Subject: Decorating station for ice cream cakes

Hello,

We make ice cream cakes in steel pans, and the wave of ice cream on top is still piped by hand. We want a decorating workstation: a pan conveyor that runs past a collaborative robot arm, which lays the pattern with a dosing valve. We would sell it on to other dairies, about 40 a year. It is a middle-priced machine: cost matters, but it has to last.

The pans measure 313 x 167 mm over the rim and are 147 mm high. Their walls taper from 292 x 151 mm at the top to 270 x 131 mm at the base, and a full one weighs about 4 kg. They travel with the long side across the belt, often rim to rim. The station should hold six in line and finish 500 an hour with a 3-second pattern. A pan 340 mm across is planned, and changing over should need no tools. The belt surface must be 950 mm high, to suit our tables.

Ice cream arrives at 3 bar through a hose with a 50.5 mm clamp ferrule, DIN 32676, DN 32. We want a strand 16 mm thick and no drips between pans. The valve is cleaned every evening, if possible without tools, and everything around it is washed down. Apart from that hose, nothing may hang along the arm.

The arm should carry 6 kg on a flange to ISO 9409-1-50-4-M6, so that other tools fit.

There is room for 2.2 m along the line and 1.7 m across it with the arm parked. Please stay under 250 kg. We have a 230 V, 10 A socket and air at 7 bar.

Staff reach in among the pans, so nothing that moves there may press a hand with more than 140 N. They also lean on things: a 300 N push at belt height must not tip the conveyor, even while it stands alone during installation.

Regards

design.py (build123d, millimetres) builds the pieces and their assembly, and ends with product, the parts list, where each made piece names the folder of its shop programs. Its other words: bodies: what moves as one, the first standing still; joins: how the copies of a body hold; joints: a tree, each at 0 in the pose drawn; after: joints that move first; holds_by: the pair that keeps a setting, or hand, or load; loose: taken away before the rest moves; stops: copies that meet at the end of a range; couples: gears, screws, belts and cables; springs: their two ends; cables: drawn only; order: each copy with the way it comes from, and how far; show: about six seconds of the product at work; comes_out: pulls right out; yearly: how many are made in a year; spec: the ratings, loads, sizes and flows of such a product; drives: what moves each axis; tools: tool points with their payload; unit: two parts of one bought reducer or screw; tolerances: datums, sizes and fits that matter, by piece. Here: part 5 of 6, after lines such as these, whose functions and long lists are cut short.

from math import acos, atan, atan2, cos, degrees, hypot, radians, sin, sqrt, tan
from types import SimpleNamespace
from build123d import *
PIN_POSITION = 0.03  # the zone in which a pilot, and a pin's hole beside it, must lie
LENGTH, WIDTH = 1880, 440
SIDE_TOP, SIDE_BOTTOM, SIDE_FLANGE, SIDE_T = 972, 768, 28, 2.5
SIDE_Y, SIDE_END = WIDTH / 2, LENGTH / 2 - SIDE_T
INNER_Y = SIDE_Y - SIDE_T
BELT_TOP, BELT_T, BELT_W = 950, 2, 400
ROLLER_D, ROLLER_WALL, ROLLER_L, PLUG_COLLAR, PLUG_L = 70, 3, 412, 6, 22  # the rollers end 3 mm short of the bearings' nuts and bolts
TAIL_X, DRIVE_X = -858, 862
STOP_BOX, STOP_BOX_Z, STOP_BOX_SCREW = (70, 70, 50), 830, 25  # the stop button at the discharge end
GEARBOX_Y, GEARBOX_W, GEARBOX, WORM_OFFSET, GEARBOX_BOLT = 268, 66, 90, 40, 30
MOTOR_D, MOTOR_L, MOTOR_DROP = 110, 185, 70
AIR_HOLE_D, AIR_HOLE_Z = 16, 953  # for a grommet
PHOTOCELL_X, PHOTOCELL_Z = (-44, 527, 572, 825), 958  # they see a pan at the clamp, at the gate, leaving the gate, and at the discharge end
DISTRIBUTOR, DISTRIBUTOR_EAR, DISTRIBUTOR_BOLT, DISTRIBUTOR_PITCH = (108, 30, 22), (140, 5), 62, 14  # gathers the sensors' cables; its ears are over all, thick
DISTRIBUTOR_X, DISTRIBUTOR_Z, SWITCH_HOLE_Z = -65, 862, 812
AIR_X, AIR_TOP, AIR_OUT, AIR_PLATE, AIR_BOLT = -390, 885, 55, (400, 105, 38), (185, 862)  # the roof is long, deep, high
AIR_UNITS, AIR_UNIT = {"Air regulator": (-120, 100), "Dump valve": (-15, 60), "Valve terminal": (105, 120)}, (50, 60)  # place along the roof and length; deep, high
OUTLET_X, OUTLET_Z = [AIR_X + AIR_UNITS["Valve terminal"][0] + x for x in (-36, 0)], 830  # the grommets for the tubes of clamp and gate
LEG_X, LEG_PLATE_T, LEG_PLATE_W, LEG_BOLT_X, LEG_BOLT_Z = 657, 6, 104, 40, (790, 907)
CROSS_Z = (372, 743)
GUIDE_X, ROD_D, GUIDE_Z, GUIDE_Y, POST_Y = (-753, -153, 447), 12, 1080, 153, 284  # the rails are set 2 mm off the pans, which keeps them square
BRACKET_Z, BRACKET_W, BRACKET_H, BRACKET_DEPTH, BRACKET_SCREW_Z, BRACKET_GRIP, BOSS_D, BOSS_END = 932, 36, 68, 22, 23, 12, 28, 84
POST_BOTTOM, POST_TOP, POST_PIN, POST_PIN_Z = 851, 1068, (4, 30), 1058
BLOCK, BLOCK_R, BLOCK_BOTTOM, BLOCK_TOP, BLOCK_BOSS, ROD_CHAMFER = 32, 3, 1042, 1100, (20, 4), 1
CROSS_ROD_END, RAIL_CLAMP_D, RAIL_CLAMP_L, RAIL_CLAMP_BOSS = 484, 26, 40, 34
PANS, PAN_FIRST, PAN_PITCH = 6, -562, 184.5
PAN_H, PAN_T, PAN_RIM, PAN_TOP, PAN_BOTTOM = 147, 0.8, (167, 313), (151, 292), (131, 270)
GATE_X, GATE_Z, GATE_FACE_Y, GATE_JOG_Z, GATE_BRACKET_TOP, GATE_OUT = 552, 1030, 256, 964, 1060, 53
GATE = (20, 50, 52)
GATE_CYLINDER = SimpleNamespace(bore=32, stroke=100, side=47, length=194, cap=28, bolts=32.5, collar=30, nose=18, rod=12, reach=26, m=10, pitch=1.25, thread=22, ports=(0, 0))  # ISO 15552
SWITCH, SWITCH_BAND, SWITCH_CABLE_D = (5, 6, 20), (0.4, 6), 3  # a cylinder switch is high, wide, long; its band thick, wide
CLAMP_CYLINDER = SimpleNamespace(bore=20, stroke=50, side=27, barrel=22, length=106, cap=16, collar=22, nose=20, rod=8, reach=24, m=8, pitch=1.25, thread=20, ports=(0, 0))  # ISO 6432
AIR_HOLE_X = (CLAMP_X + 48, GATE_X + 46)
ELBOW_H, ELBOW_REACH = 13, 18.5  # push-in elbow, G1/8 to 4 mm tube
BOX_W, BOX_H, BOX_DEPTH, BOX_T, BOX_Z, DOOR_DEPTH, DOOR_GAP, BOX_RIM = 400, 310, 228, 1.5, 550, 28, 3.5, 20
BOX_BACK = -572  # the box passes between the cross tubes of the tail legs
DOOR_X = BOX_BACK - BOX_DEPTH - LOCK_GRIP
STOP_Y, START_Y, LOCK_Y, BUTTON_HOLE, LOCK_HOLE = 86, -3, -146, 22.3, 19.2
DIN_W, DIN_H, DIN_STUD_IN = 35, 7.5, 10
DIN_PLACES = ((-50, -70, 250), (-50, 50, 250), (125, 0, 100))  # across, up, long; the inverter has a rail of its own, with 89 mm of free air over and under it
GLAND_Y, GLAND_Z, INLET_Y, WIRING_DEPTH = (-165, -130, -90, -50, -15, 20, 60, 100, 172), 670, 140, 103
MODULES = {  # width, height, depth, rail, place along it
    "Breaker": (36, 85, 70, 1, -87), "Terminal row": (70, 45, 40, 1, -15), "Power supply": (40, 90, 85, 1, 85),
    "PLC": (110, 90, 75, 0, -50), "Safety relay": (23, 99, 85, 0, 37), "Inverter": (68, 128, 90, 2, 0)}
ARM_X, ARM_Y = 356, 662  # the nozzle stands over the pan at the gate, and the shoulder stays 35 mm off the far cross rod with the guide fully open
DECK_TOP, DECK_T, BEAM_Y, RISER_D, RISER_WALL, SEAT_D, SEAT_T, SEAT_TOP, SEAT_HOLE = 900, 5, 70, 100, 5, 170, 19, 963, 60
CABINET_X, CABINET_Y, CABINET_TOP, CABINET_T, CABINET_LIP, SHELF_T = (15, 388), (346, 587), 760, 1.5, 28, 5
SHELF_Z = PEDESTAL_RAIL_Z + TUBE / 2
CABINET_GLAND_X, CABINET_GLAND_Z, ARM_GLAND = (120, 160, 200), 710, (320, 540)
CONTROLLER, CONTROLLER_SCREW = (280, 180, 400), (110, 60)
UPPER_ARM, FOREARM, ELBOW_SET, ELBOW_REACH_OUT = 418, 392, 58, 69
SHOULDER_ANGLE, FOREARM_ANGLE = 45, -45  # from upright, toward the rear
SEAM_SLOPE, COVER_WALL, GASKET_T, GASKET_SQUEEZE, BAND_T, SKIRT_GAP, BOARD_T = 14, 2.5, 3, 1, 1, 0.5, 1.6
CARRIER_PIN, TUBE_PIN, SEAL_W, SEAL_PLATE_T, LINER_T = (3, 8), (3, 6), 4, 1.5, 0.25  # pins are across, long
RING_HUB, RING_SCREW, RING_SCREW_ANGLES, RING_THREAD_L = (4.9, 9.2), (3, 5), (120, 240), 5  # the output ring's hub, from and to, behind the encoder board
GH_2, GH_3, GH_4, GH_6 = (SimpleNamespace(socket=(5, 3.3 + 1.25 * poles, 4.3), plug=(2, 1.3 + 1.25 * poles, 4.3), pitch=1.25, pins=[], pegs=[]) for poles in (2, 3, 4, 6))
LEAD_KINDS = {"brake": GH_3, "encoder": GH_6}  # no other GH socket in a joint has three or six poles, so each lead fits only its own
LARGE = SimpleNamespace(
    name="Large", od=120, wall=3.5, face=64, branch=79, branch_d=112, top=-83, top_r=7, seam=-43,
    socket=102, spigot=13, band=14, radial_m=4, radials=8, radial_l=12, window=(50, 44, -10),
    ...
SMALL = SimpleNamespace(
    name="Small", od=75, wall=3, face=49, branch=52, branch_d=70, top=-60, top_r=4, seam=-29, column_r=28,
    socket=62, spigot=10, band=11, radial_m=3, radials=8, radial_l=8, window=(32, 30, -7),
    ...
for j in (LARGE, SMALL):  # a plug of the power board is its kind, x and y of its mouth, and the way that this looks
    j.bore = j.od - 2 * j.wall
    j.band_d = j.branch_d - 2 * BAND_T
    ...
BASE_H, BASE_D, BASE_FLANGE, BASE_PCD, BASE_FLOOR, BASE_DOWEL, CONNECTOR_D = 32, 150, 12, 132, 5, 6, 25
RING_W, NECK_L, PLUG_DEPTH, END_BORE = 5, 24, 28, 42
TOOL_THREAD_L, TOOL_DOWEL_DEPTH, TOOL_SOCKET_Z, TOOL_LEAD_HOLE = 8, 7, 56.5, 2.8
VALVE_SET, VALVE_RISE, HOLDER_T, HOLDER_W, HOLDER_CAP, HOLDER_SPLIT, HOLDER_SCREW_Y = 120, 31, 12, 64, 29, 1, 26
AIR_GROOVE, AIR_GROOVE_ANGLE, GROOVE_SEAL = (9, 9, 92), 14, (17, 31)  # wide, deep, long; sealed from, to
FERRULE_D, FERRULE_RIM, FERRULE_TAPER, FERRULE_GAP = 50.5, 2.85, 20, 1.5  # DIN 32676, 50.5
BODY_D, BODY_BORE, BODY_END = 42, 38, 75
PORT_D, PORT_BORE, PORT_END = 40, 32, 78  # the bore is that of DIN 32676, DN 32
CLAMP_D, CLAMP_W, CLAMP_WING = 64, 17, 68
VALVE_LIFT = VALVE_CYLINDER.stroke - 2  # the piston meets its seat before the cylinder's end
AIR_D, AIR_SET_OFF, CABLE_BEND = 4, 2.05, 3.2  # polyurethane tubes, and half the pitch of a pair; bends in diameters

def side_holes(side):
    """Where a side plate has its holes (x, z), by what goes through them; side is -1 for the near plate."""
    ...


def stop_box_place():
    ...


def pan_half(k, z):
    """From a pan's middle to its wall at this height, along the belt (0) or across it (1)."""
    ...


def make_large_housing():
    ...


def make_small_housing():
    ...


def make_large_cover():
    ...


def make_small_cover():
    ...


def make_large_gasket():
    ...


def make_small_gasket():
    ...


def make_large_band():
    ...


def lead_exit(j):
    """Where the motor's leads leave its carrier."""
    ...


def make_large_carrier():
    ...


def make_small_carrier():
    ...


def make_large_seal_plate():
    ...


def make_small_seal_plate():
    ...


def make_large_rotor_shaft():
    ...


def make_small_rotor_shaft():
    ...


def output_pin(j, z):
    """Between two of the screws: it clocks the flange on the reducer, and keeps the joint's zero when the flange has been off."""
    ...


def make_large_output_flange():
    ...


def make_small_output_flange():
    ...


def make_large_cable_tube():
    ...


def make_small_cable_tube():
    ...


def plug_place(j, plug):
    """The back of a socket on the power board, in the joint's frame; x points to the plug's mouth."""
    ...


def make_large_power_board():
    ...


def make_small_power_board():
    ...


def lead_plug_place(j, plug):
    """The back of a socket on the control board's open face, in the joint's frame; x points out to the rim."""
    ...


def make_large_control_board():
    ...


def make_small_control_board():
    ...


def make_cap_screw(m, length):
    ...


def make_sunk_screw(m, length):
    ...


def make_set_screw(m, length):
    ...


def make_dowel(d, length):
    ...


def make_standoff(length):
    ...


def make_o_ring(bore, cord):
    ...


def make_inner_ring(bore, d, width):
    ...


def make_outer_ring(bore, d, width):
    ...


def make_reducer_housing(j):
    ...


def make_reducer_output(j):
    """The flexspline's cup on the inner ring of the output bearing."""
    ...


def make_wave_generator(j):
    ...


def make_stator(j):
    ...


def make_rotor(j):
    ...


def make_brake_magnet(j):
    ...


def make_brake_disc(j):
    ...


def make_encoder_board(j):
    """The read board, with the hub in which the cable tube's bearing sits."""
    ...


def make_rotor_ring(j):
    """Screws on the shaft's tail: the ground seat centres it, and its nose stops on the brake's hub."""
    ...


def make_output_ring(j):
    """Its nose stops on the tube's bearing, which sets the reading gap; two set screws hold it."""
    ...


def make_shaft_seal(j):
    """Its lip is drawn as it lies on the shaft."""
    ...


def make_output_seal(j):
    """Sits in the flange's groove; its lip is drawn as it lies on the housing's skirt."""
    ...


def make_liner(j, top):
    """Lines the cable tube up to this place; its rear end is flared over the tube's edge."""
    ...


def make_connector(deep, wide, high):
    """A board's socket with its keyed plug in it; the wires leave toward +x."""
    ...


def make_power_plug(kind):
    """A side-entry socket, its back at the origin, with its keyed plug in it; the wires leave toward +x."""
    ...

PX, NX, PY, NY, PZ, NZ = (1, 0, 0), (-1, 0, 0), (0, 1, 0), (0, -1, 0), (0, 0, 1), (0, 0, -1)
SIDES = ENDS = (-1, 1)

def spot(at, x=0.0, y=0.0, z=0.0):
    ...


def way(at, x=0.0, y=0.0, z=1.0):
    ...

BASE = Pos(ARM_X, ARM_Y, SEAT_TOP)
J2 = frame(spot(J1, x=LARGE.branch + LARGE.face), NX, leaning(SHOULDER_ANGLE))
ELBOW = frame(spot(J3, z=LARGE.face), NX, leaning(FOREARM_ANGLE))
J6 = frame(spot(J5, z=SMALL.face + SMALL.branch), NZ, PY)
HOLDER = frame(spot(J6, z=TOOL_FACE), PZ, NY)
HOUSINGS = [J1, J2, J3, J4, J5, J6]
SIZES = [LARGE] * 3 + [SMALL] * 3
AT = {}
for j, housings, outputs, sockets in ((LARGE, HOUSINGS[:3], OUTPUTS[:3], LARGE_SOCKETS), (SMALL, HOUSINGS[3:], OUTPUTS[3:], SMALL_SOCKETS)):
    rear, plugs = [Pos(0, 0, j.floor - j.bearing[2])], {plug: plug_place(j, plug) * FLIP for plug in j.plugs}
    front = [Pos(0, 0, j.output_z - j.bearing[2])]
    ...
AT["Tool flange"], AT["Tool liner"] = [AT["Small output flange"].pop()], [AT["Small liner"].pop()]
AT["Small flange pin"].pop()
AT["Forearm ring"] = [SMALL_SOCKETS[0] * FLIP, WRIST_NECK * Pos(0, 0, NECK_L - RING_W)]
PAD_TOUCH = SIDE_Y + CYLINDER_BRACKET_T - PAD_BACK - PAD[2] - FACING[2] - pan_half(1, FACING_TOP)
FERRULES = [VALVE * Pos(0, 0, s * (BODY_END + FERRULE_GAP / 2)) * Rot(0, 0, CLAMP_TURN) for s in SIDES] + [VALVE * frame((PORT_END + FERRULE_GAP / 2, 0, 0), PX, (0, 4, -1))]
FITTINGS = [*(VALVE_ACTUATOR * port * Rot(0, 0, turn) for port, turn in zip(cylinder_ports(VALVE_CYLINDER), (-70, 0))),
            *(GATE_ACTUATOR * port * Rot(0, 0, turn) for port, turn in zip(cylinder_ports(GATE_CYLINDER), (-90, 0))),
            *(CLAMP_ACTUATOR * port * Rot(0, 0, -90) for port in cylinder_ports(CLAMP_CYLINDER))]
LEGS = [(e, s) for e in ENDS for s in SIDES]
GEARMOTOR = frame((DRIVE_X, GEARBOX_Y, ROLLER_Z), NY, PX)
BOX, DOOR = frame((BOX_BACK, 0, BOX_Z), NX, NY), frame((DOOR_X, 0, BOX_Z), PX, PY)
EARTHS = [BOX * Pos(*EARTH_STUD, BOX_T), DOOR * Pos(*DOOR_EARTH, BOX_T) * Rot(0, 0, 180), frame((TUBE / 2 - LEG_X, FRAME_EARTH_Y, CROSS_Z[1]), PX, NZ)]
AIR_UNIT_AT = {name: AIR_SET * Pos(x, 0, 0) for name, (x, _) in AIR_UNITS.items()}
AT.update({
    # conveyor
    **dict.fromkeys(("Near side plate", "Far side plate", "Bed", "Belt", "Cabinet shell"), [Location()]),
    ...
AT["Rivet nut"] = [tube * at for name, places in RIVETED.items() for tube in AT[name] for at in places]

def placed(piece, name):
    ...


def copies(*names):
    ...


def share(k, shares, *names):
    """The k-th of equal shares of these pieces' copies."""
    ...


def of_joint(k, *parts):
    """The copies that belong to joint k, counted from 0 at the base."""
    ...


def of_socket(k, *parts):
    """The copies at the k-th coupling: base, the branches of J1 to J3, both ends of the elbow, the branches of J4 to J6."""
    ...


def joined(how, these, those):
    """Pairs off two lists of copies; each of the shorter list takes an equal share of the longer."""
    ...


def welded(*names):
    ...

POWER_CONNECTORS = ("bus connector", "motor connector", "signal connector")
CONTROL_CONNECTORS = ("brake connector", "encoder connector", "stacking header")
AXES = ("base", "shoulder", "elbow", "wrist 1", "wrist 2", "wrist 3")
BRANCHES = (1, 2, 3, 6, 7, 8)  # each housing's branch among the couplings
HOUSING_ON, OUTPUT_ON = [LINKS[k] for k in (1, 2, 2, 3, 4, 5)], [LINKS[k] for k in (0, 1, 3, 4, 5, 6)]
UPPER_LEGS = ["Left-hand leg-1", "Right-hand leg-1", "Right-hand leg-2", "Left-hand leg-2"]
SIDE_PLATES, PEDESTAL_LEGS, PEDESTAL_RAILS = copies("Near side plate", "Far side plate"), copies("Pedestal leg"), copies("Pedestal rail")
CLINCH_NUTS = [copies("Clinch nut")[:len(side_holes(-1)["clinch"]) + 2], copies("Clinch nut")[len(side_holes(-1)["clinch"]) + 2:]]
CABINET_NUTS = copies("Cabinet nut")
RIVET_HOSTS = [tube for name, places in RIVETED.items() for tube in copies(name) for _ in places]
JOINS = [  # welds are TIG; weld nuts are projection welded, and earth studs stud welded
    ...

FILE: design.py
    *welded("Deck", "Riser", "Arm seat"), *joined("weld", copies("Pedestal tie"), PEDESTAL_LEGS[::2]), *joined("weld", PEDESTAL_RAILS[2:7:4], ["Shelf-1"]),
    *welded("Shelf", "Cabinet shell", "Cabinet roof"), *welded("Cabinet strip", "Cabinet shell"), ["Cabinet gasket-1", "Cabinet back-1", "glue"],
    *joined("press", CABINET_NUTS[:-2], ["Cabinet shell-1"]), *joined("press", CABINET_NUTS[-2:], copies("Cabinet strip")),
    *(join for name in ("Lower box lug", "Upper box lug", "Hinge pin half") for join in welded(name, "Control box")), *joined("weld", copies("Box rim"), copies("Control box", "Door")),
    *joined("weld", copies("Earth stud"), ["Control box-1", "Door-1", "Box cross tube-2"]), *welded("Hinge socket half", "Door"), ["Door gasket-1", "Box rim-1", "glue"],
    *joined("crimp", copies("Rivet nut"), RIVET_HOSTS), *joined("press", copies("Clinch stud"), ["Control box-1"]), *([f"{name}-1", copies("DIN rail", "Inverter rail")[rail], "snap"] for name, (_, _, _, rail, _) in MODULES.items()),
    *joined("press", copies("Post pin"), copies("Post")), *(join for name in ("Guide rail", "Cross rod") for join in joined("clamp", copies("Rail clamp"), copies(name))), ["Pad facing-1", "Clamp pad-1", "glue"],
    *joined("press", copies("Base dowel"), ["Arm seat-1"]), ["Holder dowel-1", "Tool flange-1", "press"], ["Groove seal-1", "Holder-1", "glue"],
    *joined("clamp", copies("Cylinder switch")[2:], ["Gate cylinder-1"]), *joined("clamp", copies("Switch band"), ["Clamp cylinder-1"]), *joined("clamp", copies("Switch band"), copies("Cylinder switch")[:2]),
    *joined("snap", copies("Grommet"), [plate for plate, s in zip(SIDE_PLATES, SIDES) for _ in side_holes(s)["grommet"]]), *joined("snap", copies("Hinge clip"), copies("Hinge pin half")),
    *joined("glue", copies("Upper arm cone"), ["Upper arm tube-1"]), *joined("glue", copies("Forearm end", "Wrist neck"), ["Forearm tube-1"]),  # epoxy; the pins set length and twist
    *joined("press", copies("Cone pin"), copies("Upper arm cone")), *(join for name in ("Forearm pin", "Tube pin") for join in joined("press", copies(name), copies("Forearm end", "Wrist neck"))),
    *welded("Valve port", "Valve body"),  # over holes cut before, with full penetration under argon; the roots are then drilled and polished flush
    *([f"Ferrule clamp-{k}", f"{name}", "clamp"] for k, names in enumerate((("Valve body-1", "Nozzle-1"), ("Valve body-1", "Lantern-1"), ("Valve port-2", "Blank cap-1")), 1) for name in names),
    *(join for k in range(6) for how, base, parts in (
        ("glue", "carrier", ("stator", "rear outer ring", "seal plate")), ("press", "seal plate", ("shaft seal",)), ("press", "housing", ("carrier pin",)),
        ("press", "reducer output", ("front outer ring", "output pin")), ("press", "output flange", ("flange pin",)), ("press", "encoder board", ("tube outer ring",)),
        ("press", "rotor shaft", ("wave generator", "brake disc", "rear inner ring", "front inner ring")), ("glue", "rotor shaft", ("rotor",)),
        ("glue", "cable tube", ("output flange", "liner")),
        ("solder", "power board", POWER_CONNECTORS), ("solder", "control board", CONTROL_CONNECTORS))
      if of_joint(k, *parts) for join in joined(how, of_joint(k, *parts), of_joint(k, base)))]


# ================================================================ order of assembly
def put(what, side=PZ, travel=100):
    return [{"put": what if isinstance(what, list) else copies(what), "from": list(side), "travel": travel}]


def fit(what, travel=40, sense=1):
    """Each copy comes in along its own z axis, or against it."""
    sides = {}
    for copy in what if isinstance(what, list) else copies(what):
        name, number = copy.rsplit("-", 1)
        sides.setdefault(tuple(round(v, 5) + 0.0 for v in way(AT[name][int(number) - 1]) * sense), []).append(copy)
    return [step for side, same in sides.items() for step in put(same, side, travel)]


def led(what, *moves):
    """Brought in round a corner; the moves are given from its place outward."""
    return [{"put": what, "path": [list(move) for move in moves]}]


def stretched(what):
    return [{"put": [copy], "in_place": "opened"} for copy in what]


def first(*what):
    return [{"put": list(what)}]


def built(name, steps, side=None, travel=100):
    """Put together aside, then brought in as one."""
    return [{"group": name, "steps": steps}, *(put([f"@{name}"], side, travel) if side else first(f"@{name}"))]


def sealed(*sockets):
    return [step for k in sockets for step in fit(of_socket(k, "coupling seal"), 20)]


def joint_steps(k):
    """The stator is bonded into its carrier on the bench, with leads and plug on it; motor and reducer go in from the front.
    Each press fit on the rotor shaft is made while its other end is open and backed up, so that no bearing takes the force.
    The wave generator comes loose and goes on the shaft first; front bearing and pin are pressed into the reducer on the bench, over an anvil in its empty cup."""
    part, name, front = lambda *parts: of_joint(k, *parts), AXES[k], way(HOUSINGS[k])
    return [
        *first(*part("housing")), *sealed(BRANCHES[k]), *fit(part("carrier pin"), 50),
        *built(f"{name} carrier", first(*part("carrier")) + put(part("rear outer ring", "rear inner ring"), front) + put(part("stator"), front), front), *built(f"{name} shaft", first(*part("rotor shaft")) + put(part("rotor"), front), front, 120),
        *built(f"{name} seal", first(*part("seal plate")) + put(part("shaft seal"), -front, 10), front), *put(part("wave generator"), front),
        *built(f"{name} reducer", first(*part("reducer output", "reducer housing")) + put(part("front outer ring", "front inner ring"), front) + fit(part("output pin"), 20), front), *fit(part("reducer screw")),
        *put(part("brake magnet", "brake disc"), -front), *fit(part("brake screw"), 60), *put(part("rotor ring"), -front),
        *built(f"{name} output", first(*part("output flange")) + fit(part("flange pin"), 15) + put(part("cable tube"), -front, 30) + stretched(part("output seal")), front, 140), *fit(part("output screw")),
        *fit(part("encoder standoff")), *built(f"{name} encoder", first(*part("encoder board")) + put(part("tube outer ring", "tube inner ring"), -front, 10), -front),
        *put(part("output ring"), -front), *fit(part("ring screw"), 10), *put(part("liner"), -front, 150), *fit(part("control standoff")),
        *built(f"{name} control", first(*part("control board")) + put(part(*CONTROL_CONNECTORS), -front, 10), -front), *fit(part("power standoff")),
        *built(f"{name} power", first(*part("power board")) + put(part(*POWER_CONNECTORS), -front, 10), -front), *fit(part("cover standoff"))]


def cover_steps(k):
    """A cover goes on last, when the joint's cables are plugged in."""
    return put(of_joint(k, "gasket"), -way(HOUSINGS[k])) + put(of_joint(k, "cover"), -way(HOUSINGS[k])) + fit(of_joint(k, "cover screw"))


def coupled(k):
    return fit(of_socket(k, "coupling screw"), 20) + stretched(of_socket(k, "band"))


def side_plate_steps(k):
    return first(SIDE_PLATES[k]) + fit(share(k, 2, "Weld nut", "Bearing nut"), 10) + fit(share(k, 2, "Take-up lug") + copies("Torque pin") * k) + fit(CLINCH_NUTS[k], 10)


def leg_steps(k):
    e, s = LEGS[k]
    return [*first(UPPER_LEGS[k]), *put([f"Leg cap-{k + 1}"]), *put([f"Leg plate-{k + 1}"], (0, -s, 0)), *put([f"Leg splay-{k + 1}"], NZ), *put([f"Lower leg-{k + 1}"], NZ), *put([f"Leg plug-{k + 1}"], NZ)]


def rivet_nuts(*tubes):
    return fit([nut for nut, tube in zip(copies("Rivet nut"), RIVET_HOSTS) if tube in tubes], 20)


def feet(k, shares):
    return put(share(k, shares, "Foot"), NZ) + fit(share(k, shares, "Foot grub screw"), 10)


def leg_frame_steps(k, tubes):
    return built(f"leg {2 * k + 1}", leg_steps(2 * k)) + put(tubes, PY) + built(f"leg {2 * k + 2}", leg_steps(2 * k + 1), PY) + rivet_nuts(*UPPER_LEGS[2 * k:2 * k + 2], *copies(tubes)) + feet(k, 4)


def guide_steps(k):
    out, mine = (0, SIDES[k], 0), lambda name: share(k, 2, name)
    return [*put(mine("Guide bracket")), *put(mine("Bracket nut"), PX, 25), *fit(mine("Bracket washer")), *fit(mine("Bracket screw")), *put(mine("Post"), PZ, 150), *fit(mine("Side knob")),
            *put(mine("Cross block")), *put(mine("Post pin"), PX, 35), *put(mine("Block nut"), PX, 25),
            *built(f"guide rail {k + 1}", first(*mine("Guide rail")) + [step for clamp in mine("Rail clamp")[::-1] for step in put([clamp], NX, LENGTH)], PZ),
            *put(mine("Cross rod"), out, 350), *fit(mine("Rail nut"), 15), *fit(mine("Rail screw"), 25), *fit(mine("Top knob"))]


def earth_steps(k, travel=40):
    return [step for name in ("Earth stud", "Earth lug", "Earth nut") for step in fit(share(k, 3, name), travel)]


IN_BOX, GLANDS, GLAND_NUTS = len(GLAND_Y), copies("Gland"), copies("Gland nut")
CONVEYOR_STEPS = [
    *built("far side", side_plate_steps(1)),
    *built("bed", first("Bed-1") + put("Spacer", PY, WIDTH), NY), *fit(share(1, 2, "Spacer screw")),
    *built("tail roller", first("Roller tube-1") + fit("Tail plug") + put("Tail shaft", PY, 500) + fit(["Tail inner ring-1", "Tail outer ring-1"], 70) + fit(["Tail inner ring-2", "Tail outer ring-2"], 70), NY),
    *built("drive roller", first("Roller tube-2") + fit("Drive plug") + put("Drive shaft", PY, 500), NY, 150),
    *built("near side", side_plate_steps(0), NY), *fit(share(0, 2, "Spacer screw")),
    *fit(copies("Bearing flange", "Bearing insert"), 130), *fit("Bearing washer"), *fit("Bearing bolt"), *fit("Bearing grub screw", 10),
    *fit("Take-up block", 50), *(step for k in range(2) for step in built(f"take-up {k + 1}", first(*share(k, 2, "Take-up screw")) + put(share(k, 2, "Take-up nut"), PX), NX)),
    *built("tail legs", leg_frame_steps(0, "Box cross tube"), NZ, 200), *built("drive legs", leg_frame_steps(1, "Cross tube"), NZ, 200), *fit("Leg bolt"),
    *(step for k in range(2) for step in built(f"long rail {k + 1}", first(*share(k, 2, "Long rail")) + fit(share(k, 2, "Rail plate"), 20, -1), (0, SIDES[k], 0))), *fit("Rail bolt", 25),
    *(step for bar in copies("Under bar") for step in built(bar.lower(), first(bar) + rivet_nuts(bar), NZ)), *fit("Under bar bolt", 25),
    *built("air set", first("Air plate-1") + put(copies(*AIR_UNITS), NZ) + fit("Air unit screw"), PY),
    *fit("Air plate bolt", 25), *fit("Air inlet"), *fit("Grommet", 10), *fit("Photocell"), *fit("Photocell nut", 10), *fit("Distributor"), *fit("Distributor screw"), *earth_steps(2)]
PEDESTAL_STEPS = [
    *first(*PEDESTAL_LEGS), *put(PEDESTAL_RAILS[2:3], NX), *put(PEDESTAL_RAILS[6:7], NY), *put("Shelf", PZ, 700),
    *built("cabinet", first("Cabinet shell-1") + put("Cabinet strip", PY) + led(CABINET_NUTS, (0, -20, 0), (0, 0, 500)), PZ, 700), *put("Cabinet roof", PZ, 200),
    *put(PEDESTAL_RAILS[3:4], PX), *put(PEDESTAL_RAILS[7:8], PY), *put(PEDESTAL_RAILS[:2]), *put(PEDESTAL_RAILS[4:6]), *put(PEDESTAL_RAILS[8:]),
    *built("deck", first("Deck-1") + put("Riser") + put("Arm seat"), PZ),  # welded, then faced, tapped and reamed as one
    *put("Pedestal tie", NY), *put(share(1, 2, "Leg plug"), NZ), *feet(1, 2),
    *fit(GLANDS[IN_BOX:], 20), *led(GLAND_NUTS[IN_BOX + 1:-1], (0, 20, 0), (0, 0, -80), (0, 550, 0)), *led(GLAND_NUTS[-1:], (0, 0, -130), (0, 350, 0)),
    *led(copies("Controller"), (0, 0, CABINET_LIP + 2), (0, 220, 0), (0, 0, -CABINET_LIP), (0, 300, 0)), *fit("Controller screw"),
    *built("cabinet back", first("Cabinet back-1") + put("Cabinet gasket", NY), PY), *fit("Cabinet screw")]
BOX_STEPS = [
    *first("Control box-1"), *fit("Clinch stud", 30, -1), *fit(["Box rim-1"]), *put("Lower box lug", NZ), *put("Upper box lug"), *put("Hinge pin half", PY), *fit("Door gasket"), *fit(copies("DIN rail", "Inverter rail"), 260), *earth_steps(0, 260), *fit("Stud nut", 260),
    *fit(copies("Mains inlet") + GLANDS[:IN_BOX]), *fit(GLAND_NUTS[:IN_BOX], 260), *led([GLAND_NUTS[IN_BOX]], (-30, 0, 0), (0, -15, 0), (-230, 0, 0)), *fit(copies(*MODULES), 240)]
DOOR_STEPS = [
    *first("Door-1"), *fit(["Box rim-2"]), *put("Hinge socket half", PY), *earth_steps(1), *fit(copies("Stop collar", "Stop head")), *fit(copies("Start collar", "Start head")), *fit("Button nut"), *fit(copies("Stop contacts", "Start contacts")),
    *put(copies("Lock body", "Lock spindle"), NX, 50), *fit("Lock nut"), *fit("Lock cam"), *fit("Lock screw")]
ARM_STEPS = [
    *fit("Base dowel"), *built("base", first("Base-1") + sealed(0) + fit("Base connector") + fit("Base connector nut"), PZ), *fit("Base screw"), *led(["Arm plug-1"], (0, 0, -110), (0, 350, 0)),
    *built("J1", joint_steps(0), PZ), *coupled(0), *built("J2", joint_steps(1), PX), *coupled(1),
    *built("upper arm", first("Upper arm tube-1") + fit("Upper arm cone", 50, -1) + fit("Cone pin", 25), way(J2, 1, 0, 0)), *coupled(2), *built("J3", joint_steps(2), way(J2, 1, 0, 0)), *coupled(3),
    *built("elbow", first("Elbow-1") + sealed(4, 5), NX), *coupled(4),
    *built("forearm", first("Forearm tube-1") + fit(copies("Forearm end", "Wrist neck"), 50, -1) + fit(copies("Forearm pin", "Tube pin"), 15) + stretched(copies("Forearm ring")), way(ELBOW, 1, 0, 0)), *coupled(5),
    *built("J4", joint_steps(3), way(ELBOW, 1, 0, 0)), *coupled(6), *built("J5", joint_steps(4), PX), *coupled(7), *built("J6", joint_steps(5), NY), *coupled(8), *fit("Tool socket"), *fit("Socket cap", 15),
    *(step for k in range(6) for step in cover_steps(k))]
VALVE_STEPS = [  # nut and coupler are locked on the bare rod; the spring is then pushed back for its seat; the stem is then screwed in from below, and the cover shuts the window
    *first("Valve body-1"), *fit("Valve port"), *put(["Ferrule gasket-2"]),
    *built("actuator", first("Lantern-1") + stretched(copies("Stem seal")) + built(
        "valve cylinder", first("Valve cylinder-1", "Valve rod-1") + put("Lantern cap", NZ) + put(["Rod nut-2"], NZ) + put("Stem coupler", NZ) + put("Valve spring", NZ)
        + put("Spring seat", way(AT["Spring seat"][0], 1, 0, 0), 40), PZ, 120)
        + fit(["Air elbow-1", "Silencer-1"]) + built("plunger", first("Valve stem-1") + put("Valve piston", NZ, 20), NZ, 40)
        + put("Window cover", way(AT["Window cover"][0], 1, 0, 0), 40) + fit("Window cover screw"), PZ, 300),
    *put(["Ferrule gasket-1"], NZ, 120), *put("Nozzle", NZ, 120), *put("Port gasket", PX), *put("Blank cap", PX),
    *(step for k, at in enumerate(FERRULES) for name, side in (("Ferrule clamp", 1), ("Ferrule clamp jaw", -1)) for step in put(share(k, 3, name), way(at, 0, side, 0), 60))]
ORDER = [
    *CONVEYOR_STEPS, *built("pedestal", PEDESTAL_STEPS, PY), *fit("Tie bolt", 30),
    {"put": ["Belt-1"], "in_place": "threaded"},  # its ends are then spliced in a hot press, and the take-up screws draw each strand to 400 N
    *put("Drive key", PX), *built("gearmotor", first("Gearmotor-1", "Worm wheel-1") + put("Torque arm", NY) + fit("Gearbox bolt"), PY), *fit("Torque bolt"),
    *built("end cover", first("End cover-1") + put("Nip guard", PX), NX, 260),
    *built("discharge cover", first("Discharge cover-1") + put("Dead plate", NX) + put(copies("Discharge stop box", "Discharge stop head"), PX) + fit("Stop box screw") + fit("Stop box gland"), PX), *fit("End cover screw"),
    *built("gate", first("Gate bracket-1") + put(copies("Gate cylinder", "Gate rod"), NY, 120) + fit("Gate cylinder screw") + fit(["Rod nut-1"]) + fit("Gate") + fit(copies("Air elbow")[1:3]) + put(copies("Cylinder switch")[2:], NZ, 10), PZ, 220),
    *built("pan clamp", first("Clamp bracket-1") + put(copies("Clamp cylinder", "Clamp rod"), NY) + fit("Clamp cylinder nut") + fit("Pad nut") + put("Clamp pad", PY) + put("Pad facing", PY) + fit(copies("Air elbow")[3:])
           + put(copies("Cylinder switch")[:2], way(AT["Cylinder switch"][0], 1, 0, 0), 10) + stretched(copies("Switch band")), PZ, 220),
    *fit("Cylinder bracket screw", 15), *put("Counter jaw"), *fit("Jaw washer"), *fit("Jaw knob"), *guide_steps(0), *guide_steps(1),
    *built("control box", BOX_STEPS, NX, 400), *fit("Box bolt"), {"group": "door", "steps": DOOR_STEPS}, *led(["@door"], (0, 0, 24), (0, 13, 0), (-200, 0, 0)), *put("Hinge clip", PY, 15),
    *ARM_STEPS, *put("Holder dowel", NZ), *put("Holder", NZ), *fit("Holder screw"), {"put": ["Groove seal-1"], "in_place": "poured"},
    *built("valve", VALVE_STEPS, NY), *put("Holder cap", NY), *fit("Holder knob"), *put("Pan", PZ, 200)]


# ================================================================ cables and air tubes
def cable(d, finish, *route):
    """Runs from corner to corner, with bends of a little over three diameters; a body's name says what carries the corners after it."""
    corners, body = [], "frame"
    for item in route:
        if isinstance(item, str):
            body = item
        else:
            corners.append((body, Vector(item)))
    ways = [(b - a).normalized() for (_, a), (_, b) in zip(corners, corners[1:])]
    through = [(*corners[0], ways[0])]
    for (body, corner), before, after in zip(corners[1:], ways, ways[1:]):
        reach = CABLE_BEND * d * tan(radians(before.get_angle(after)) / 2)
        through += [(body, corner - before * reach, before), (body, corner + after * reach, after)] if reach > d / 2 else [(body, corner, (before + after).normalized())]
    through.append((*corners[-1], ways[-1]))
    through = through[:1] + [b for a, b in zip(through, through[1:]) if (b[1] - a[1]).length > 1 or b is through[-1]]
    return {"d": d, "finish": finish, "through": [[body, [round(v, 2) for v in at], [round(v, 4) for v in to]] for body, at, to in through]}


def inside(k, *corners):
    return [HOUSING_ON[k], *(spot(HOUSINGS[k], *corner) for corner in corners)]


def hollow_shaft(k, x, y):
    """From the output's face back to the boards."""
    j = SIZES[k]
    return [[OUTPUT_ON[k], spot(HOUSINGS[k], x, y, j.face + j.spigot)], inside(k, (x, y, j.tube_z[0]))]


def elbow_way(x, y):
    """Round the bend, from the J3 output to the forearm."""
    bend = (SMALL.branch_d / 2, ELBOW_SET)
    return ["forearm", spot(ELBOW, x, y, bend[1] - bend[0] + 5), spot(ELBOW, bend[0] - 5, y, bend[1] - x), spot(ELBOW, ELBOW_REACH_OUT + PLUG_DEPTH, y, bend[1] - x)]


def plug_mouth(j, plug, pin=0.0, row=0.0):
    """Where a wire leaves a plug of the power board, pitches from its middle: across the board, and away from it."""
    kind = j.plugs[plug][0]
    return spot(plug_place(j, plug), kind.socket[0] + kind.plug[0], pin * kind.pitch, -kind.plug[2] / 2 - row * kind.pitch)


def bus_mouth(j, plug, side):
    """Plus and minus leave the bus plug on its two sides; CAN has its upper row in a small joint, and a plug of its own in a large one."""
    if j is LARGE:
        return plug_mouth(j, plug, side / 2) if side else plug_mouth(j, f"{plug} CAN")
    return plug_mouth(j, plug, side / 2, -0.5 if side else 0.5)


def bus_wire(x, side, finish):
    """One core of the bus, as a wire from each joint to the next: the lists run from a plug outward.
    In a hollow shaft it lies on the air tube; a full turn winds 2 mm more of it round the tube, which the bow in the duct and the bend at the plug give."""
    def by_shaft(k):
        j = SIZES[k]
        mouth, y = bus_mouth(j, "shaft", side), side * (j.wire / 2 + 0.1)
        return [inside(k, mouth), inside(k, (x, y, mouth.Z)), *hollow_shaft(k, x, y)[::-1]]

    def by_branch(k):
        j = SIZES[k]
        mouth, y = bus_mouth(j, "branch", side), side * (j.wire / 2 + 0.1)
        duct, bow = mouth.X + CABLE_BEND * j.wire + 0.2, 2 * y - j.od / 8
        return [inside(k, mouth), inside(k, (duct, 0.85 * mouth.Y, mouth.Z)), inside(k, (duct, bow, 0.4 * mouth.Z)), inside(k, (duct, y, x)), inside(k, (j.branch - j.spigot - 1, y, x))]

    hops = [(0, [[spot(BASE, x, 4 * side, BASE_FLOOR + 3)]], by_shaft(0)), (1, by_branch(0)[:-1], by_shaft(1)), (2, by_branch(1), by_branch(2)),
            (3, by_shaft(2) + [elbow_way(x, side * 1.5)], by_branch(3)), (4, by_shaft(3), by_branch(4)[:-1]), (5, by_shaft(4), by_branch(5)[:-1])]
    return [cable(SIZES[k].wire, finish, *(item for part in start + end[::-1] for item in part)) for k, start, end in hops]


def looped_lead(k, d, finish, plug, z, shift=0.0):
    """From brake or encoder in a service loop between the boards, then round the control board's rim into its plug."""
    j, place = SIZES[k], lead_plug_place(SIZES[k], plug)
    (x, y), side, long = j.leads[plug], 1 if j.leads[plug][1] > 0 else -1, LEAD_KINDS[plug].socket[0] + LEAD_KINDS[plug].plug[0]
    mouth, turn = (spot(place, long + out, -3 * shift, -3) for out in (0, CABLE_BEND * d))
    lane = j.levels[1] - CABLE_BEND * d + shift + 0.7 * (shift != 0)
    return cable(d, finish, *inside(k, (x + shift, y, z), (x + shift, y, lane), (7, side * (j.ring / 2 + 3), lane), (7, side * (j.board / 2 - 2), lane), (turn.X, turn.Y, lane), turn, mouth))


def joint_leads(k):
    """From the motor, the brake and the encoder to the boards."""
    j, duct = SIZES[k], SIZES[k].duct - 1
    phases = [(spot(lead_exit(j), 0, pin * j.lead, (j.stator - 3.4 - j.carrier) / 2), j.lead_y + pin * j.lead - 1, plug_mouth(j, "motor", pin)) for pin in (-1, 0, 1)]
    return [*(cable(j.lead, "orange rubber", *inside(k, coil, (duct, across, coil.Z), (duct, across, mouth.Z), mouth)) for coil, across, mouth in phases),
            *(looped_lead(k, 1.2, "yellow rubber", "brake", j.brake_z, shift) for shift in (-0.7, 0.7)), looped_lead(k, 1.5, "grey rubber", "encoder", j.levels[1])]


def tool_pair(side):
    """Two twisted pairs of fine wire, for 48 V and for CAN, from the last power board to the tool socket."""
    mouth, across, lane = plug_mouth(SMALL, "tool", -side), 0.7 * side, 2.7
    return cable(1.3, "grey rubber", *inside(5, mouth, (lane, across, mouth.Z), (lane, across, SMALL.tube_z[0])),
                 "flange", *(spot(J6, -across, lane, z) for z in (SMALL.gear_z, TOOL_SOCKET_Z)), spot(J6, -across, SMALL.od / 2 - 6, TOOL_SOCKET_Z))


def mouth_of(fitting, out=0.0):
    return spot(FITTINGS[fitting], ELBOW_REACH + out, 0, ELBOW_H)


def valve_tube():
    """From the base connector along the axes of all six joints, where a turn only twists it, to the valve's cylinder."""
    route = [spot(BASE, 0, 0, BASE_FLOOR + 3)]  # a barbed joiner under each cover lets a joint come off alone; drawn in one run
    for k, j in enumerate(SIZES):
        top = j.top + COVER_WALL + AIR_D / 2 + 0.5
        parts = [[OUTPUT_ON[k], spot(HOUSINGS[k], z=j.face)], *(inside(k, corner) for corner in ((0, 0, top), (j.duct, 0, top), (j.duct, 0, 0), (j.branch, 0, 0)))]
        parts = parts[:-1 if k in (0, 4, 5) else None]
        route += [item for part in (parts if k < 2 else parts[::-1][:-1 if k == 5 else None]) for item in part] + (elbow_way(0, 0) if k == 2 else [])
    groove, floor = HOLDER * Rot(0, 0, AIR_GROOVE_ANGLE), AIR_D / 2 + 0.5 - AIR_GROOVE[1]
    return cable(AIR_D, "blue rubber", *route, "flange", *(spot(groove, x, 0, z) for x, z in ((0, floor), (AIR_GROOVE[2] - 2, floor), (AIR_GROOVE[2] - 2, VALVE_RISE + BODY_END + 20))),
                 "valve case", mouth_of(0, 25), mouth_of(0, -8))


def cylinder_tube(fitting, hole_x, outlet_x, *waypoints):
    """From the valve terminal in through the far side plate, up between belt and near side plate, and out to a cylinder."""
    set_off, lane, rise = AIR_SET_OFF if fitting % 2 else -AIR_SET_OFF, -130 - 6 * fitting, -(INNER_Y + BELT_W / 2) / 2
    start, x = outlet_x - set_off, hole_x + set_off
    return cable(AIR_D, "blue rubber", (start, SIDE_Y + AIR_OUT - AIR_UNIT[0] / 2, OUTLET_Z), (start, lane, OUTLET_Z), (x, lane, OUTLET_Z), (x, rise, OUTLET_Z), (x, rise, AIR_TUBE_Z),
                 *((x, y, z) for y, z in waypoints), mouth_of(fitting, -8))


def distributor_port(k, side):
    """The k-th of four plugs along the distributor's top (1) or bottom (-1)."""
    return Vector(DISTRIBUTOR_X + (k - 1.5) * DISTRIBUTOR_PITCH, SIDE_Y + DISTRIBUTOR[2] / 2, DISTRIBUTOR_Z + side * DISTRIBUTOR[1] / 2)


def photocell_cable(k):
    """Down the far side plate and along it under the guide's bracket; the last comes over the leg first."""
    x, port, end = PHOTOCELL_X[k], distributor_port(k, 1), SIDE_Y + 30
    out, y, z, down = end + CABLE_BEND * 3.5, port.Y + 4 * (k - 2) * (k > 0), port.Z + 13, min(x, LEG_X - 50)
    along = [(down, out, z + 30), (down - 30, y, z), (port.X, y, z)] if k else [(x, out, z + 40), (port.X, y, z + 10)]
    return cable(3.5, "grey rubber", (x, end, PHOTOCELL_Z), (x, out, PHOTOCELL_Z), *[(down, out, PHOTOCELL_Z)] * (down < x), *along, (port.X, y, port.Z))


def switch_cable(k):
    """Three cores: in with its cylinder's tubes, across under the belt, and out to the distributor."""
    start, side, port = spot(AT["Cylinder switch"][k], SWITCH[0], 0, SWITCH_BAND[1]), ENDS[k % 2], distributor_port(k, -1)
    half = SWITCH_CABLE_D / 2 + 0.05
    x, z, rise = AIR_HOLE_X[k // 2] + half * side, AIR_HOLE_Z - 3.5, -(INNER_Y + BELT_W / 2) / 2
    hole, low = DISTRIBUTOR_X + half * ENDS[k // 2], SWITCH_HOLE_Z + half * side
    return cable(SWITCH_CABLE_D, "grey rubber", start, start - Vector(0, 0, 14), (x, -SIDE_Y - 20, z), (x, rise, z), (x + 8 * side, rise, z - 20), (x + 8 * side, rise, low), (x + 8 * side, 40 - SIDE_Y, low),
                 (hole, SIDE_Y - 50, low), (hole, port.Y, low), (port.X, port.Y, port.Z - 12), port)

def terminal(name, x=0.0, y=0.0):
    """A terminal on the front of a unit in the control box, in the box's frame."""
    _, _, deep, rail, place = MODULES[name]
    return Vector(DIN_PLACES[rail][0] + place + x, DIN_PLACES[rail][1] + y, BOX_T + DIN_H + deep)


def box_wire(d, finish, start, end):
    lane = WIRING_DEPTH + CABLE_BEND * d
    return cable(d, finish, *(spot(BOX, *at) for at in (start, (start.X, start.Y, lane), (end.X, end.Y, lane), end)))


def earth_wire(k, body, x, y, *way_in, lane=105):
    """From a lug on the box, the door or the frame to an earth terminal."""
    end = terminal("Terminal row", x, y)
    return cable(4, "green rubber", body, spot(EARTHS[k], 0, 18, 3.5), spot(EARTHS[k], 0, 35, 3.5), *way_in, spot(BOX, end.X, end.Y, lane), spot(BOX, *end))


def field_cable(d, finish, start, gland, lane, *rest):
    """From a unit out through a gland, then along the channel of a side plate: lane is its y and z there."""
    y, front, x = GLAND_Y[gland], WIRING_DEPTH + 5 + CABLE_BEND * d, BOX_BACK + 60
    return cable(d, finish, *(spot(BOX, *at) for at in (start, (start.X, start.Y, front), (-y, GLAND_Z - BOX_Z, front))), (x, y, GLAND_Z), (x, y, lane[1]), (x, *lane), *rest)


def controller_cable(d, finish, start, gland, lane, entry):
    """On from the channel, under the conveyor and through a gland of the cabinet."""
    x = CABINET_GLAND_X[entry]
    return field_cable(d, finish, start, gland, lane, (x - 70 * (lane[0] > 0), *lane), (x, 140, lane[1]), (x, 140, UNDER_Z), (x, 420, UNDER_Z), (x, 420, CONTROLLER_TOP))


def air_set_cable(finish, start, gland, unit, z):
    """Under the far side plate, and up to a unit of the air set."""
    end = spot(AIR_UNIT_AT[unit], z=AIR_UNIT[1])
    return field_cable(6, finish, start, gland, (end.Y, z), (end.X, end.Y, z), end)


def air_end(unit, end):
    """The port in one end of a unit of the air set."""
    return spot(AIR_UNIT_AT[unit], end * AIR_UNITS[unit][1] / 2, 0, AIR_UNIT[1] - 10)


def button_lead(name, y, end):
    """From a button along the door to its hinge, where it hangs in a loop."""
    hinge, lane = BOX_W / 2 - BOX_RIM - 15, DOOR_X + BOX_T + 44 + 16
    return cable(3.5, "grey rubber", "door", (DOOR_X + BOX_T + 44, y, BOX_Z), (lane, y, BOX_Z), (lane, y + 25, BOX_Z - 30 - y / 4), (lane, hinge, BOX_Z - 110 + y / 8),
                 "frame", (lane + 10, hinge, BOX_Z + 90 + y / 8), spot(BOX, end.X, end.Y, BOX_BACK - lane - 10), spot(BOX, *end))


LEAD_END = spot(GEARMOTOR, -WORM_OFFSET - MOTOR_D / 2 - 5, -MOTOR_DROP - 102, -GEARBOX_W / 2)
CONTROLLER_TOP, UNDER_Z, PLUG_END, AIR_TUBE_Z = SHELF_Z + SHELF_T + CONTROLLER[2], CABINET_GLAND_Z, SEAT_TOP - 55, AIR_HOLE_Z + 2
ARM_AIR, TRUNK = air_end("Valve terminal", 1), distributor_port(-1.5, -1)
CABLES = [
    *(wire for core in ((-3.1, -1, "red rubber"), (-3.1, 1, "black rubber"), (3.4, 0, "violet rubber")) for wire in bus_wire(*core)),
    *(lead for k in range(6) for lead in joint_leads(k)),
    *(tool_pair(side) for side in SIDES),
    cable(8, "black rubber", (*ARM_GLAND, CONTROLLER_TOP), (*ARM_GLAND, CABINET_TOP + 55), (ARM_X, ARM_Y, CABINET_TOP + 55), (ARM_X, ARM_Y, PLUG_END)),
    valve_tube(),
    cable(AIR_D, "blue rubber", ARM_AIR, (ARM_X + 8, ARM_AIR.Y, ARM_AIR.Z), (ARM_X + 8, ARM_Y, ARM_AIR.Z), (ARM_X + 8, ARM_Y, PLUG_END)),
    *(cable(6, "blue rubber", air_end(a, 1), air_end(b, -1)) for a, b in zip(AIR_UNITS, list(AIR_UNITS)[1:])),
    cylinder_tube(2, AIR_HOLE_X[1], OUTLET_X[1], (mouth_of(2).Y, AIR_TUBE_Z), (mouth_of(2).Y, GATE_Z - 45)),
    cylinder_tube(3, AIR_HOLE_X[1], OUTLET_X[1], (-290, AIR_TUBE_Z), (-310, GATE_Z)),
    cylinder_tube(4, AIR_HOLE_X[0], OUTLET_X[0], (-240, AIR_TUBE_Z), (mouth_of(4).Y, mouth_of(4).Z)),
    cylinder_tube(5, AIR_HOLE_X[0], OUTLET_X[0], (-300, AIR_TUBE_Z), (mouth_of(5).Y, mouth_of(5).Z)),
    box_wire(7, "black rubber", Vector(-INLET_Y, GLAND_Z - BOX_Z, 10), terminal("Breaker", 0, 15)),
    earth_wire(0, "frame", -28, 0, spot(EARTHS[0], 0, 35, 103.5)),
    earth_wire(1, "door", -28, 16, spot(EARTHS[1], 0, 35, 50), "frame", spot(BOX, -BOX_W / 2 + BOX_RIM + 25, terminal("Terminal row").Y + 16, 125), lane=125),
    earth_wire(2, "frame", 30, 20, (BOX_BACK + 50, GLAND_Y[1], CROSS_Z[1]), (BOX_BACK + 50, GLAND_Y[1], GLAND_Z), spot(BOX, -GLAND_Y[1], GLAND_Z - BOX_Z, 145), lane=145),
    box_wire(6, "black rubber", terminal("Breaker", 0, -30), terminal("Terminal row", -20, -12)),
    box_wire(6, "black rubber", terminal("Terminal row", 20, 10), terminal("Power supply", 0, 30)),
    box_wire(6, "black rubber", terminal("Terminal row", 20, -12), terminal("Inverter", -20, 50)),
    box_wire(3.5, "grey rubber", terminal("Power supply", 8, -30), terminal("Safety relay", 0, -10)),
    box_wire(3.5, "grey rubber", terminal("Power supply", -8, -30), terminal("PLC", 45, 35)),
    box_wire(3.5, "yellow rubber", terminal("Safety relay", 5, -40), terminal("Inverter", 20, 50)),
    box_wire(3.5, "yellow rubber", terminal("Safety relay", -5, -30), terminal("PLC", 45, 15)),
    box_wire(3.5, "grey rubber", terminal("PLC", 45, -30), terminal("Inverter", -20, -20)),
    button_lead("Stop", STOP_Y, terminal("Safety relay", 0, 35)), button_lead("Start", START_Y, terminal("PLC", -40, 35)),
    air_set_cable("grey rubber", terminal("PLC", 25, 35), 3, "Valve terminal", UNDER_Z + 20), air_set_cable("yellow rubber", terminal("Safety relay", 0, -22), 8, "Dump valve", UNDER_Z + 10),
    field_cable(6, "grey rubber", terminal("PLC", 5, 35), 5, (198, SIDE_BOTTOM + 20), (TRUNK.X - 70, 198, SIDE_BOTTOM + 20), (TRUNK.X, 150, SIDE_BOTTOM + 20), (TRUNK.X, 150, SIDE_BOTTOM - 22),
                (TRUNK.X, TRUNK.Y, SIDE_BOTTOM - 22), TRUNK),
    *(photocell_cable(k) for k in range(4)), *(switch_cable(k) for k in range(4)),
    field_cable(5, "yellow rubber", terminal("Safety relay", 0, 25), 0, (-203, SIDE_BOTTOM + 20), (LEG_X + 80, -203, SIDE_BOTTOM + 20), (DRIVE_X, 0, STOP_BOX_Z), spot(stop_box_place(), z=10)),
    controller_cable(8, "black rubber", terminal("Terminal row", 0, 10), 6, (194, SIDE_BOTTOM + 11), 0),
    controller_cable(6, "yellow rubber", terminal("Safety relay", 0, 15), 2, (-203, SIDE_BOTTOM + 11), 1),
    controller_cable(6, "grey rubber", terminal("PLC", -15, 35), 4, (-203, SIDE_BOTTOM + 29), 2),
    field_cable(8, "orange rubber", terminal("Inverter", 0, 30), 7, (204, SIDE_BOTTOM + 11), (LEAD_END.X - 70, 204, SIDE_BOTTOM + 11), (LEAD_END.X, 140, SIDE_BOTTOM + 11),
                (LEAD_END.X, 140, UNDER_Z), (LEAD_END.X, LEAD_END.Y, UNDER_Z), LEAD_END)]


def hinge(name, on, moves, at, axis, **more):
    return {"name": name, "type": "hinge", "on": on, "moves": moves, "at": list(at.position), "axis": list(axis), **more}


def slide(name, on, moves, at, axis, travel):
    return {**hinge(name, on, moves, at, axis), "type": "slide", "range": travel}


def output_tolerances(j):
    """The pilot and the pin's hole of a flange go on the reducer at once; the datums are its seat and the pilot."""
    pilot_z = j.output_z - 1
    return {"general": "ISO 2768-mK", "datums": [[0, j.output / 2 - 1, j.output_z], [0, j.output_bore / 2, pilot_z]],
            "features": [{"at": at, "size": "H7", "position": PIN_POSITION} for at in ([0, j.output_bore / 2, pilot_z], list(output_pin(j, j.output_z + j.pin[1] / 4).position))]}


def pose(angles, seconds, **more):
    return {"move": {**dict(zip(AXES, angles)), **more}, "seconds": seconds}


def wave(start, first, second, end):
    """The clamp takes the next pan; the nozzle comes over the pan at the gate, and lays a wave along it."""
    return [pose(start, 0.4, clamp=PAD_TOUCH), pose(first, 0.3, valve=VALVE_LIFT), pose(second, 0.3), pose(end, 0.3, valve=0)]


def belt_run(run, held=0.0):
    """The belt and its pans, this far on; the clamp has held one of them back by so much."""
    return {"belt": degrees(run / (ROLLER_D / 2 + BELT_T / 2)), **{name: run - held * (k == CLAMPED) for k, name in enumerate(PAN_MOVES)}}


RATIO, DIRECTIONS = 100, (PZ, PX, PX, PX, PY, PZ)
BENT = SHOULDER_ANGLE - FOREARM_ANGLE
RANGES = [[-165 - BENT, 165 - BENT] if name == "elbow" else [-360, 360] for name in AXES]
STROKES = {"valve": [0, VALVE_LIFT], "gate": [-GATE_OUT, GATE_CYLINDER.stroke - GATE_OUT], "clamp": [0, CLAMP_CYLINDER.stroke]}
GUIDE_LIFT = BRACKET_Z + BOSS_D / 2 - POST_BOTTOM
GUIDE_DROP = (GATE_Z + GATE[1] / 2 + ROD_D / 2 - GUIDE_Z, BRACKET_Z + BOSS_D / 2 - BLOCK_BOTTOM + BLOCK_BOSS[1])  # the near rail comes down on the gate, the far blocks on their brackets
GUIDE_OUT, GUIDE_IN = POST_Y - BLOCK / 2 - GUIDE_Y - RAIL_CLAMP_BOSS, CROSS_ROD_END - POST_Y + BLOCK / 2
NOZZLE_SET = [PORT_D / 2 - VALVE_RISE, BODY_END + (FERRULE_GAP - CLAMP_W) / 2 - VALVE_RISE - HOLDER_T]
PAN_MOVES = [f"pan {k + 1} travel" for k in range(PANS)]
GATE_STOP, END_STOP = GATE_X - GATE[0] / 2 - pan_half(0, GATE_Z), SIDE_END - pan_half(0, SIDE_TOP)  # the middle of a pan that stands at the gate, and at the discharge cover
RUN_IN, PAN_GAP, CLAMPED = GATE_STOP - AT["Pan"][-1].position.X, PAN_PITCH - PAN_RIM[0], PANS - 4
GATE_CLEAR = PHOTOCELL_X[2] + pan_half(0, PHOTOCELL_Z) + 6 - GATE_STOP
PAN_ENDS = {name: END_STOP - (PANS - 1 - k) * PAN_RIM[0] - AT["Pan"][k].position.X for k, name in enumerate(PAN_MOVES)}  # each pan's way, until all stand rim to rim at the discharge cover

if __name__ == "__main__":
    assembly = Compound(children=[
        *placed(make_large_housing(), "Large housing"),  # Large housing
        *placed(make_large_cover(), "Large cover"),  # Large cover
        *placed(make_large_carrier(), "Large carrier"),  # Large carrier
        *placed(make_stator(LARGE), "Large stator"),  # Large stator
        *placed(make_reducer_housing(LARGE), "Large reducer housing"),  # Large reducer housing
        *placed(make_brake_magnet(LARGE), "Large brake magnet"),  # Large brake magnet
        *placed(make_encoder_board(LARGE), "Large encoder board"),  # Large encoder board
        *placed(make_large_rotor_shaft(), "Large rotor shaft"),  # Large rotor shaft
        *placed(make_rotor(LARGE), "Large rotor"),  # Large rotor
        *placed(make_wave_generator(LARGE), "Large wave generator"),  # Large wave generator
        *placed(make_brake_disc(LARGE), "Large brake disc"),  # Large brake disc
        *placed(make_rotor_ring(LARGE), "Large rotor ring"),  # Large rotor ring
        *placed(make_large_gasket(), "Large gasket"),  # Large gasket
        *placed(make_inner_ring(*LARGE.bearing), "Large rear inner ring"),  # Large rear inner ring
        *placed(make_outer_ring(*LARGE.bearing), "Large rear outer ring"),  # Large rear outer ring
        *placed(make_inner_ring(*LARGE.bearing), "Large front inner ring"),  # Large front inner ring
        *placed(make_outer_ring(*LARGE.bearing), "Large front outer ring"),  # Large front outer ring
        *placed(make_cap_screw(LARGE.bolt_m, LARGE.bolt_l), "Large reducer screw"),  # Large reducer screw
        *placed(make_cap_screw(LARGE.brake_m, LARGE.brake_screw), "Large brake screw"),  # Large brake screw
        *placed(make_standoff(LARGE.standoffs[0]), "Large encoder standoff"),  # Large encoder standoff
        *placed(make_standoff(LARGE.standoffs[1]), "Large control standoff"),  # Large control standoff
        *placed(make_standoff(LARGE.standoffs[2]), "Large power standoff"),  # Large power standoff
        *placed(make_standoff(LARGE.standoffs[3]), "Large cover standoff"),  # Large cover standoff
        *placed(make_sunk_screw(3, 8), "Large cover screw"),  # Large cover screw
        *placed(make_large_control_board(), "Large control board"),  # Large control board
        *placed(make_large_power_board(), "Large power board"),  # Large power board
        *placed(make_power_plug(LARGE.plugs["shaft"][0]), "Large bus connector"),  # Large bus connector
        *placed(make_power_plug(LARGE.plugs["motor"][0]), "Large motor connector"),  # Large motor connector
        *placed(make_power_plug(GH_2), "Large signal connector"),  # Large signal connector
        *placed(make_power_plug(LEAD_KINDS["brake"]), "Large brake connector"),  # Large brake connector
        *placed(make_power_plug(LEAD_KINDS["encoder"]), "Large encoder connector"),  # Large encoder connector
        *placed(make_connector(4, 16, LARGE.standoffs[2]), "Large stacking header"),  # Large stacking header
        *placed(make_reducer_output(LARGE), "Large reducer output"),  # Large reducer output
        *placed(make_large_output_flange(), "Large output flange"),  # Large output flange
        *placed(make_large_cable_tube(), "Large cable tube"),  # Large cable tube
        *placed(make_output_ring(LARGE), "Large output ring"),  # Large output ring
        *placed(make_output_seal(LARGE), "Large output seal"),  # Large output seal
        *placed(make_large_seal_plate(), "Large seal plate"),  # Large seal plate
        *placed(make_shaft_seal(LARGE), "Large shaft seal"),  # Large shaft seal
        *placed(make_inner_ring(*LARGE.tube_bearing), "Large tube inner ring"),  # Large tube inner ring
        *placed(make_outer_ring(*LARGE.tube_bearing), "Large tube outer ring"),  # Large tube outer ring
        *placed(make_set_screw(*RING_SCREW), "Large ring screw"),  # Large ring screw
        *placed(make_liner(LARGE, LARGE.face + LARGE.spigot), "Large liner"),  # Large liner
        *placed(make_dowel(*CARRIER_PIN), "Large carrier pin"),  # Large carrier pin
        *placed(make_dowel(*LARGE.pin), "Large output pin"),  # Large output pin
        *placed(make_dowel(*LARGE.pin), "Large flange pin"),  # Large flange pin
        *placed(make_cap_screw(LARGE.out_m, LARGE.out_l), "Large output screw"),  # Large output screw
        *placed(make_large_band(), "Large band"),  # Large band
        *placed(make_o_ring(*LARGE.seal), "Large coupling seal"),  # Large coupling seal
        *placed(make_sunk_screw(LARGE.radial_m, LARGE.radial_l), "Large coupling screw"),  # Large coupling screw
        *placed(make_small_housing(), "Small housing"),  # Small housing
        *placed(make_small_cover(), "Small cover"),  # Small cover
        *placed(make_small_carrier(), "Small carrier"),  # Small carrier
        *placed(make_stator(SMALL), "Small stator"),  # Small stator
        *placed(make_reducer_housing(SMALL), "Small reducer housing"),  # Small reducer housing
        *placed(make_brake_magnet(SMALL), "Small brake magnet"),  # Small brake magnet
        *placed(make_encoder_board(SMALL), "Small encoder board"),  # Small encoder board
        *placed(make_small_rotor_shaft(), "Small rotor shaft"),  # Small rotor shaft
        *placed(make_rotor(SMALL), "Small rotor"),  # Small rotor
        *placed(make_wave_generator(SMALL), "Small wave generator"),  # Small wave generator
        *placed(make_brake_disc(SMALL), "Small brake disc"),  # Small brake disc
        *placed(make_rotor_ring(SMALL), "Small rotor ring"),  # Small rotor ring
        *placed(make_small_gasket(), "Small gasket"),  # Small gasket
        *placed(make_inner_ring(*SMALL.bearing), "Small rear inner ring"),  # Small rear inner ring
        *placed(make_outer_ring(*SMALL.bearing), "Small rear outer ring"),  # Small rear outer ring
        *placed(make_inner_ring(*SMALL.bearing), "Small front inner ring"),  # Small front inner ring
        *placed(make_outer_ring(*SMALL.bearing), "Small front outer ring"),  # Small front outer ring
        *placed(make_cap_screw(SMALL.bolt_m, SMALL.bolt_l), "Small reducer screw"),  # Small reducer screw
        *placed(make_cap_screw(SMALL.brake_m, SMALL.brake_screw), "Small brake screw"),  # Small brake screw
        *placed(make_standoff(SMALL.standoffs[0]), "Small encoder standoff"),  # Small encoder standoff
        *placed(make_standoff(SMALL.standoffs[1]), "Small control standoff"),  # Small control standoff
        *placed(make_standoff(SMALL.standoffs[2]), "Small power standoff"),  # Small power standoff
        *placed(make_standoff(SMALL.standoffs[3]), "Small cover standoff"),  # Small cover standoff
        *placed(make_sunk_screw(3, 8), "Small cover screw"),  # Small cover screw
        *placed(make_small_control_board(), "Small control board"),  # Small control board
        *placed(make_small_power_board(), "Small power board"),  # Small power board
        *placed(make_power_plug(SMALL.plugs["shaft"][0]), "Small bus connector"),  # Small bus connector
        *placed(make_power_plug(SMALL.plugs["motor"][0]), "Small motor connector"),  # Small motor connector
        *placed(make_power_plug(GH_4), "Small signal connector"),  # Small signal connector
        *placed(make_power_plug(LEAD_KINDS["brake"]), "Small brake connector"),  # Small brake connector
        *placed(make_power_plug(LEAD_KINDS["encoder"]), "Small encoder connector"),  # Small encoder connector
        *placed(make_connector(4, 16, SMALL.standoffs[2]), "Small stacking header"),  # Small stacking header
        *placed(make_reducer_output(SMALL), "Small reducer output"),  # Small reducer output
        *placed(make_small_output_flange(), "Small output flange"),  # Small output flange
        *placed(make_small_cable_tube(), "Small cable tube"),  # Small cable tube
        *placed(make_output_ring(SMALL), "Small output ring"),  # Small output ring
        *placed(make_output_seal(SMALL), "Small output seal"),  # Small output seal
        *placed(make_small_seal_plate(), "Small seal plate"),  # Small seal plate
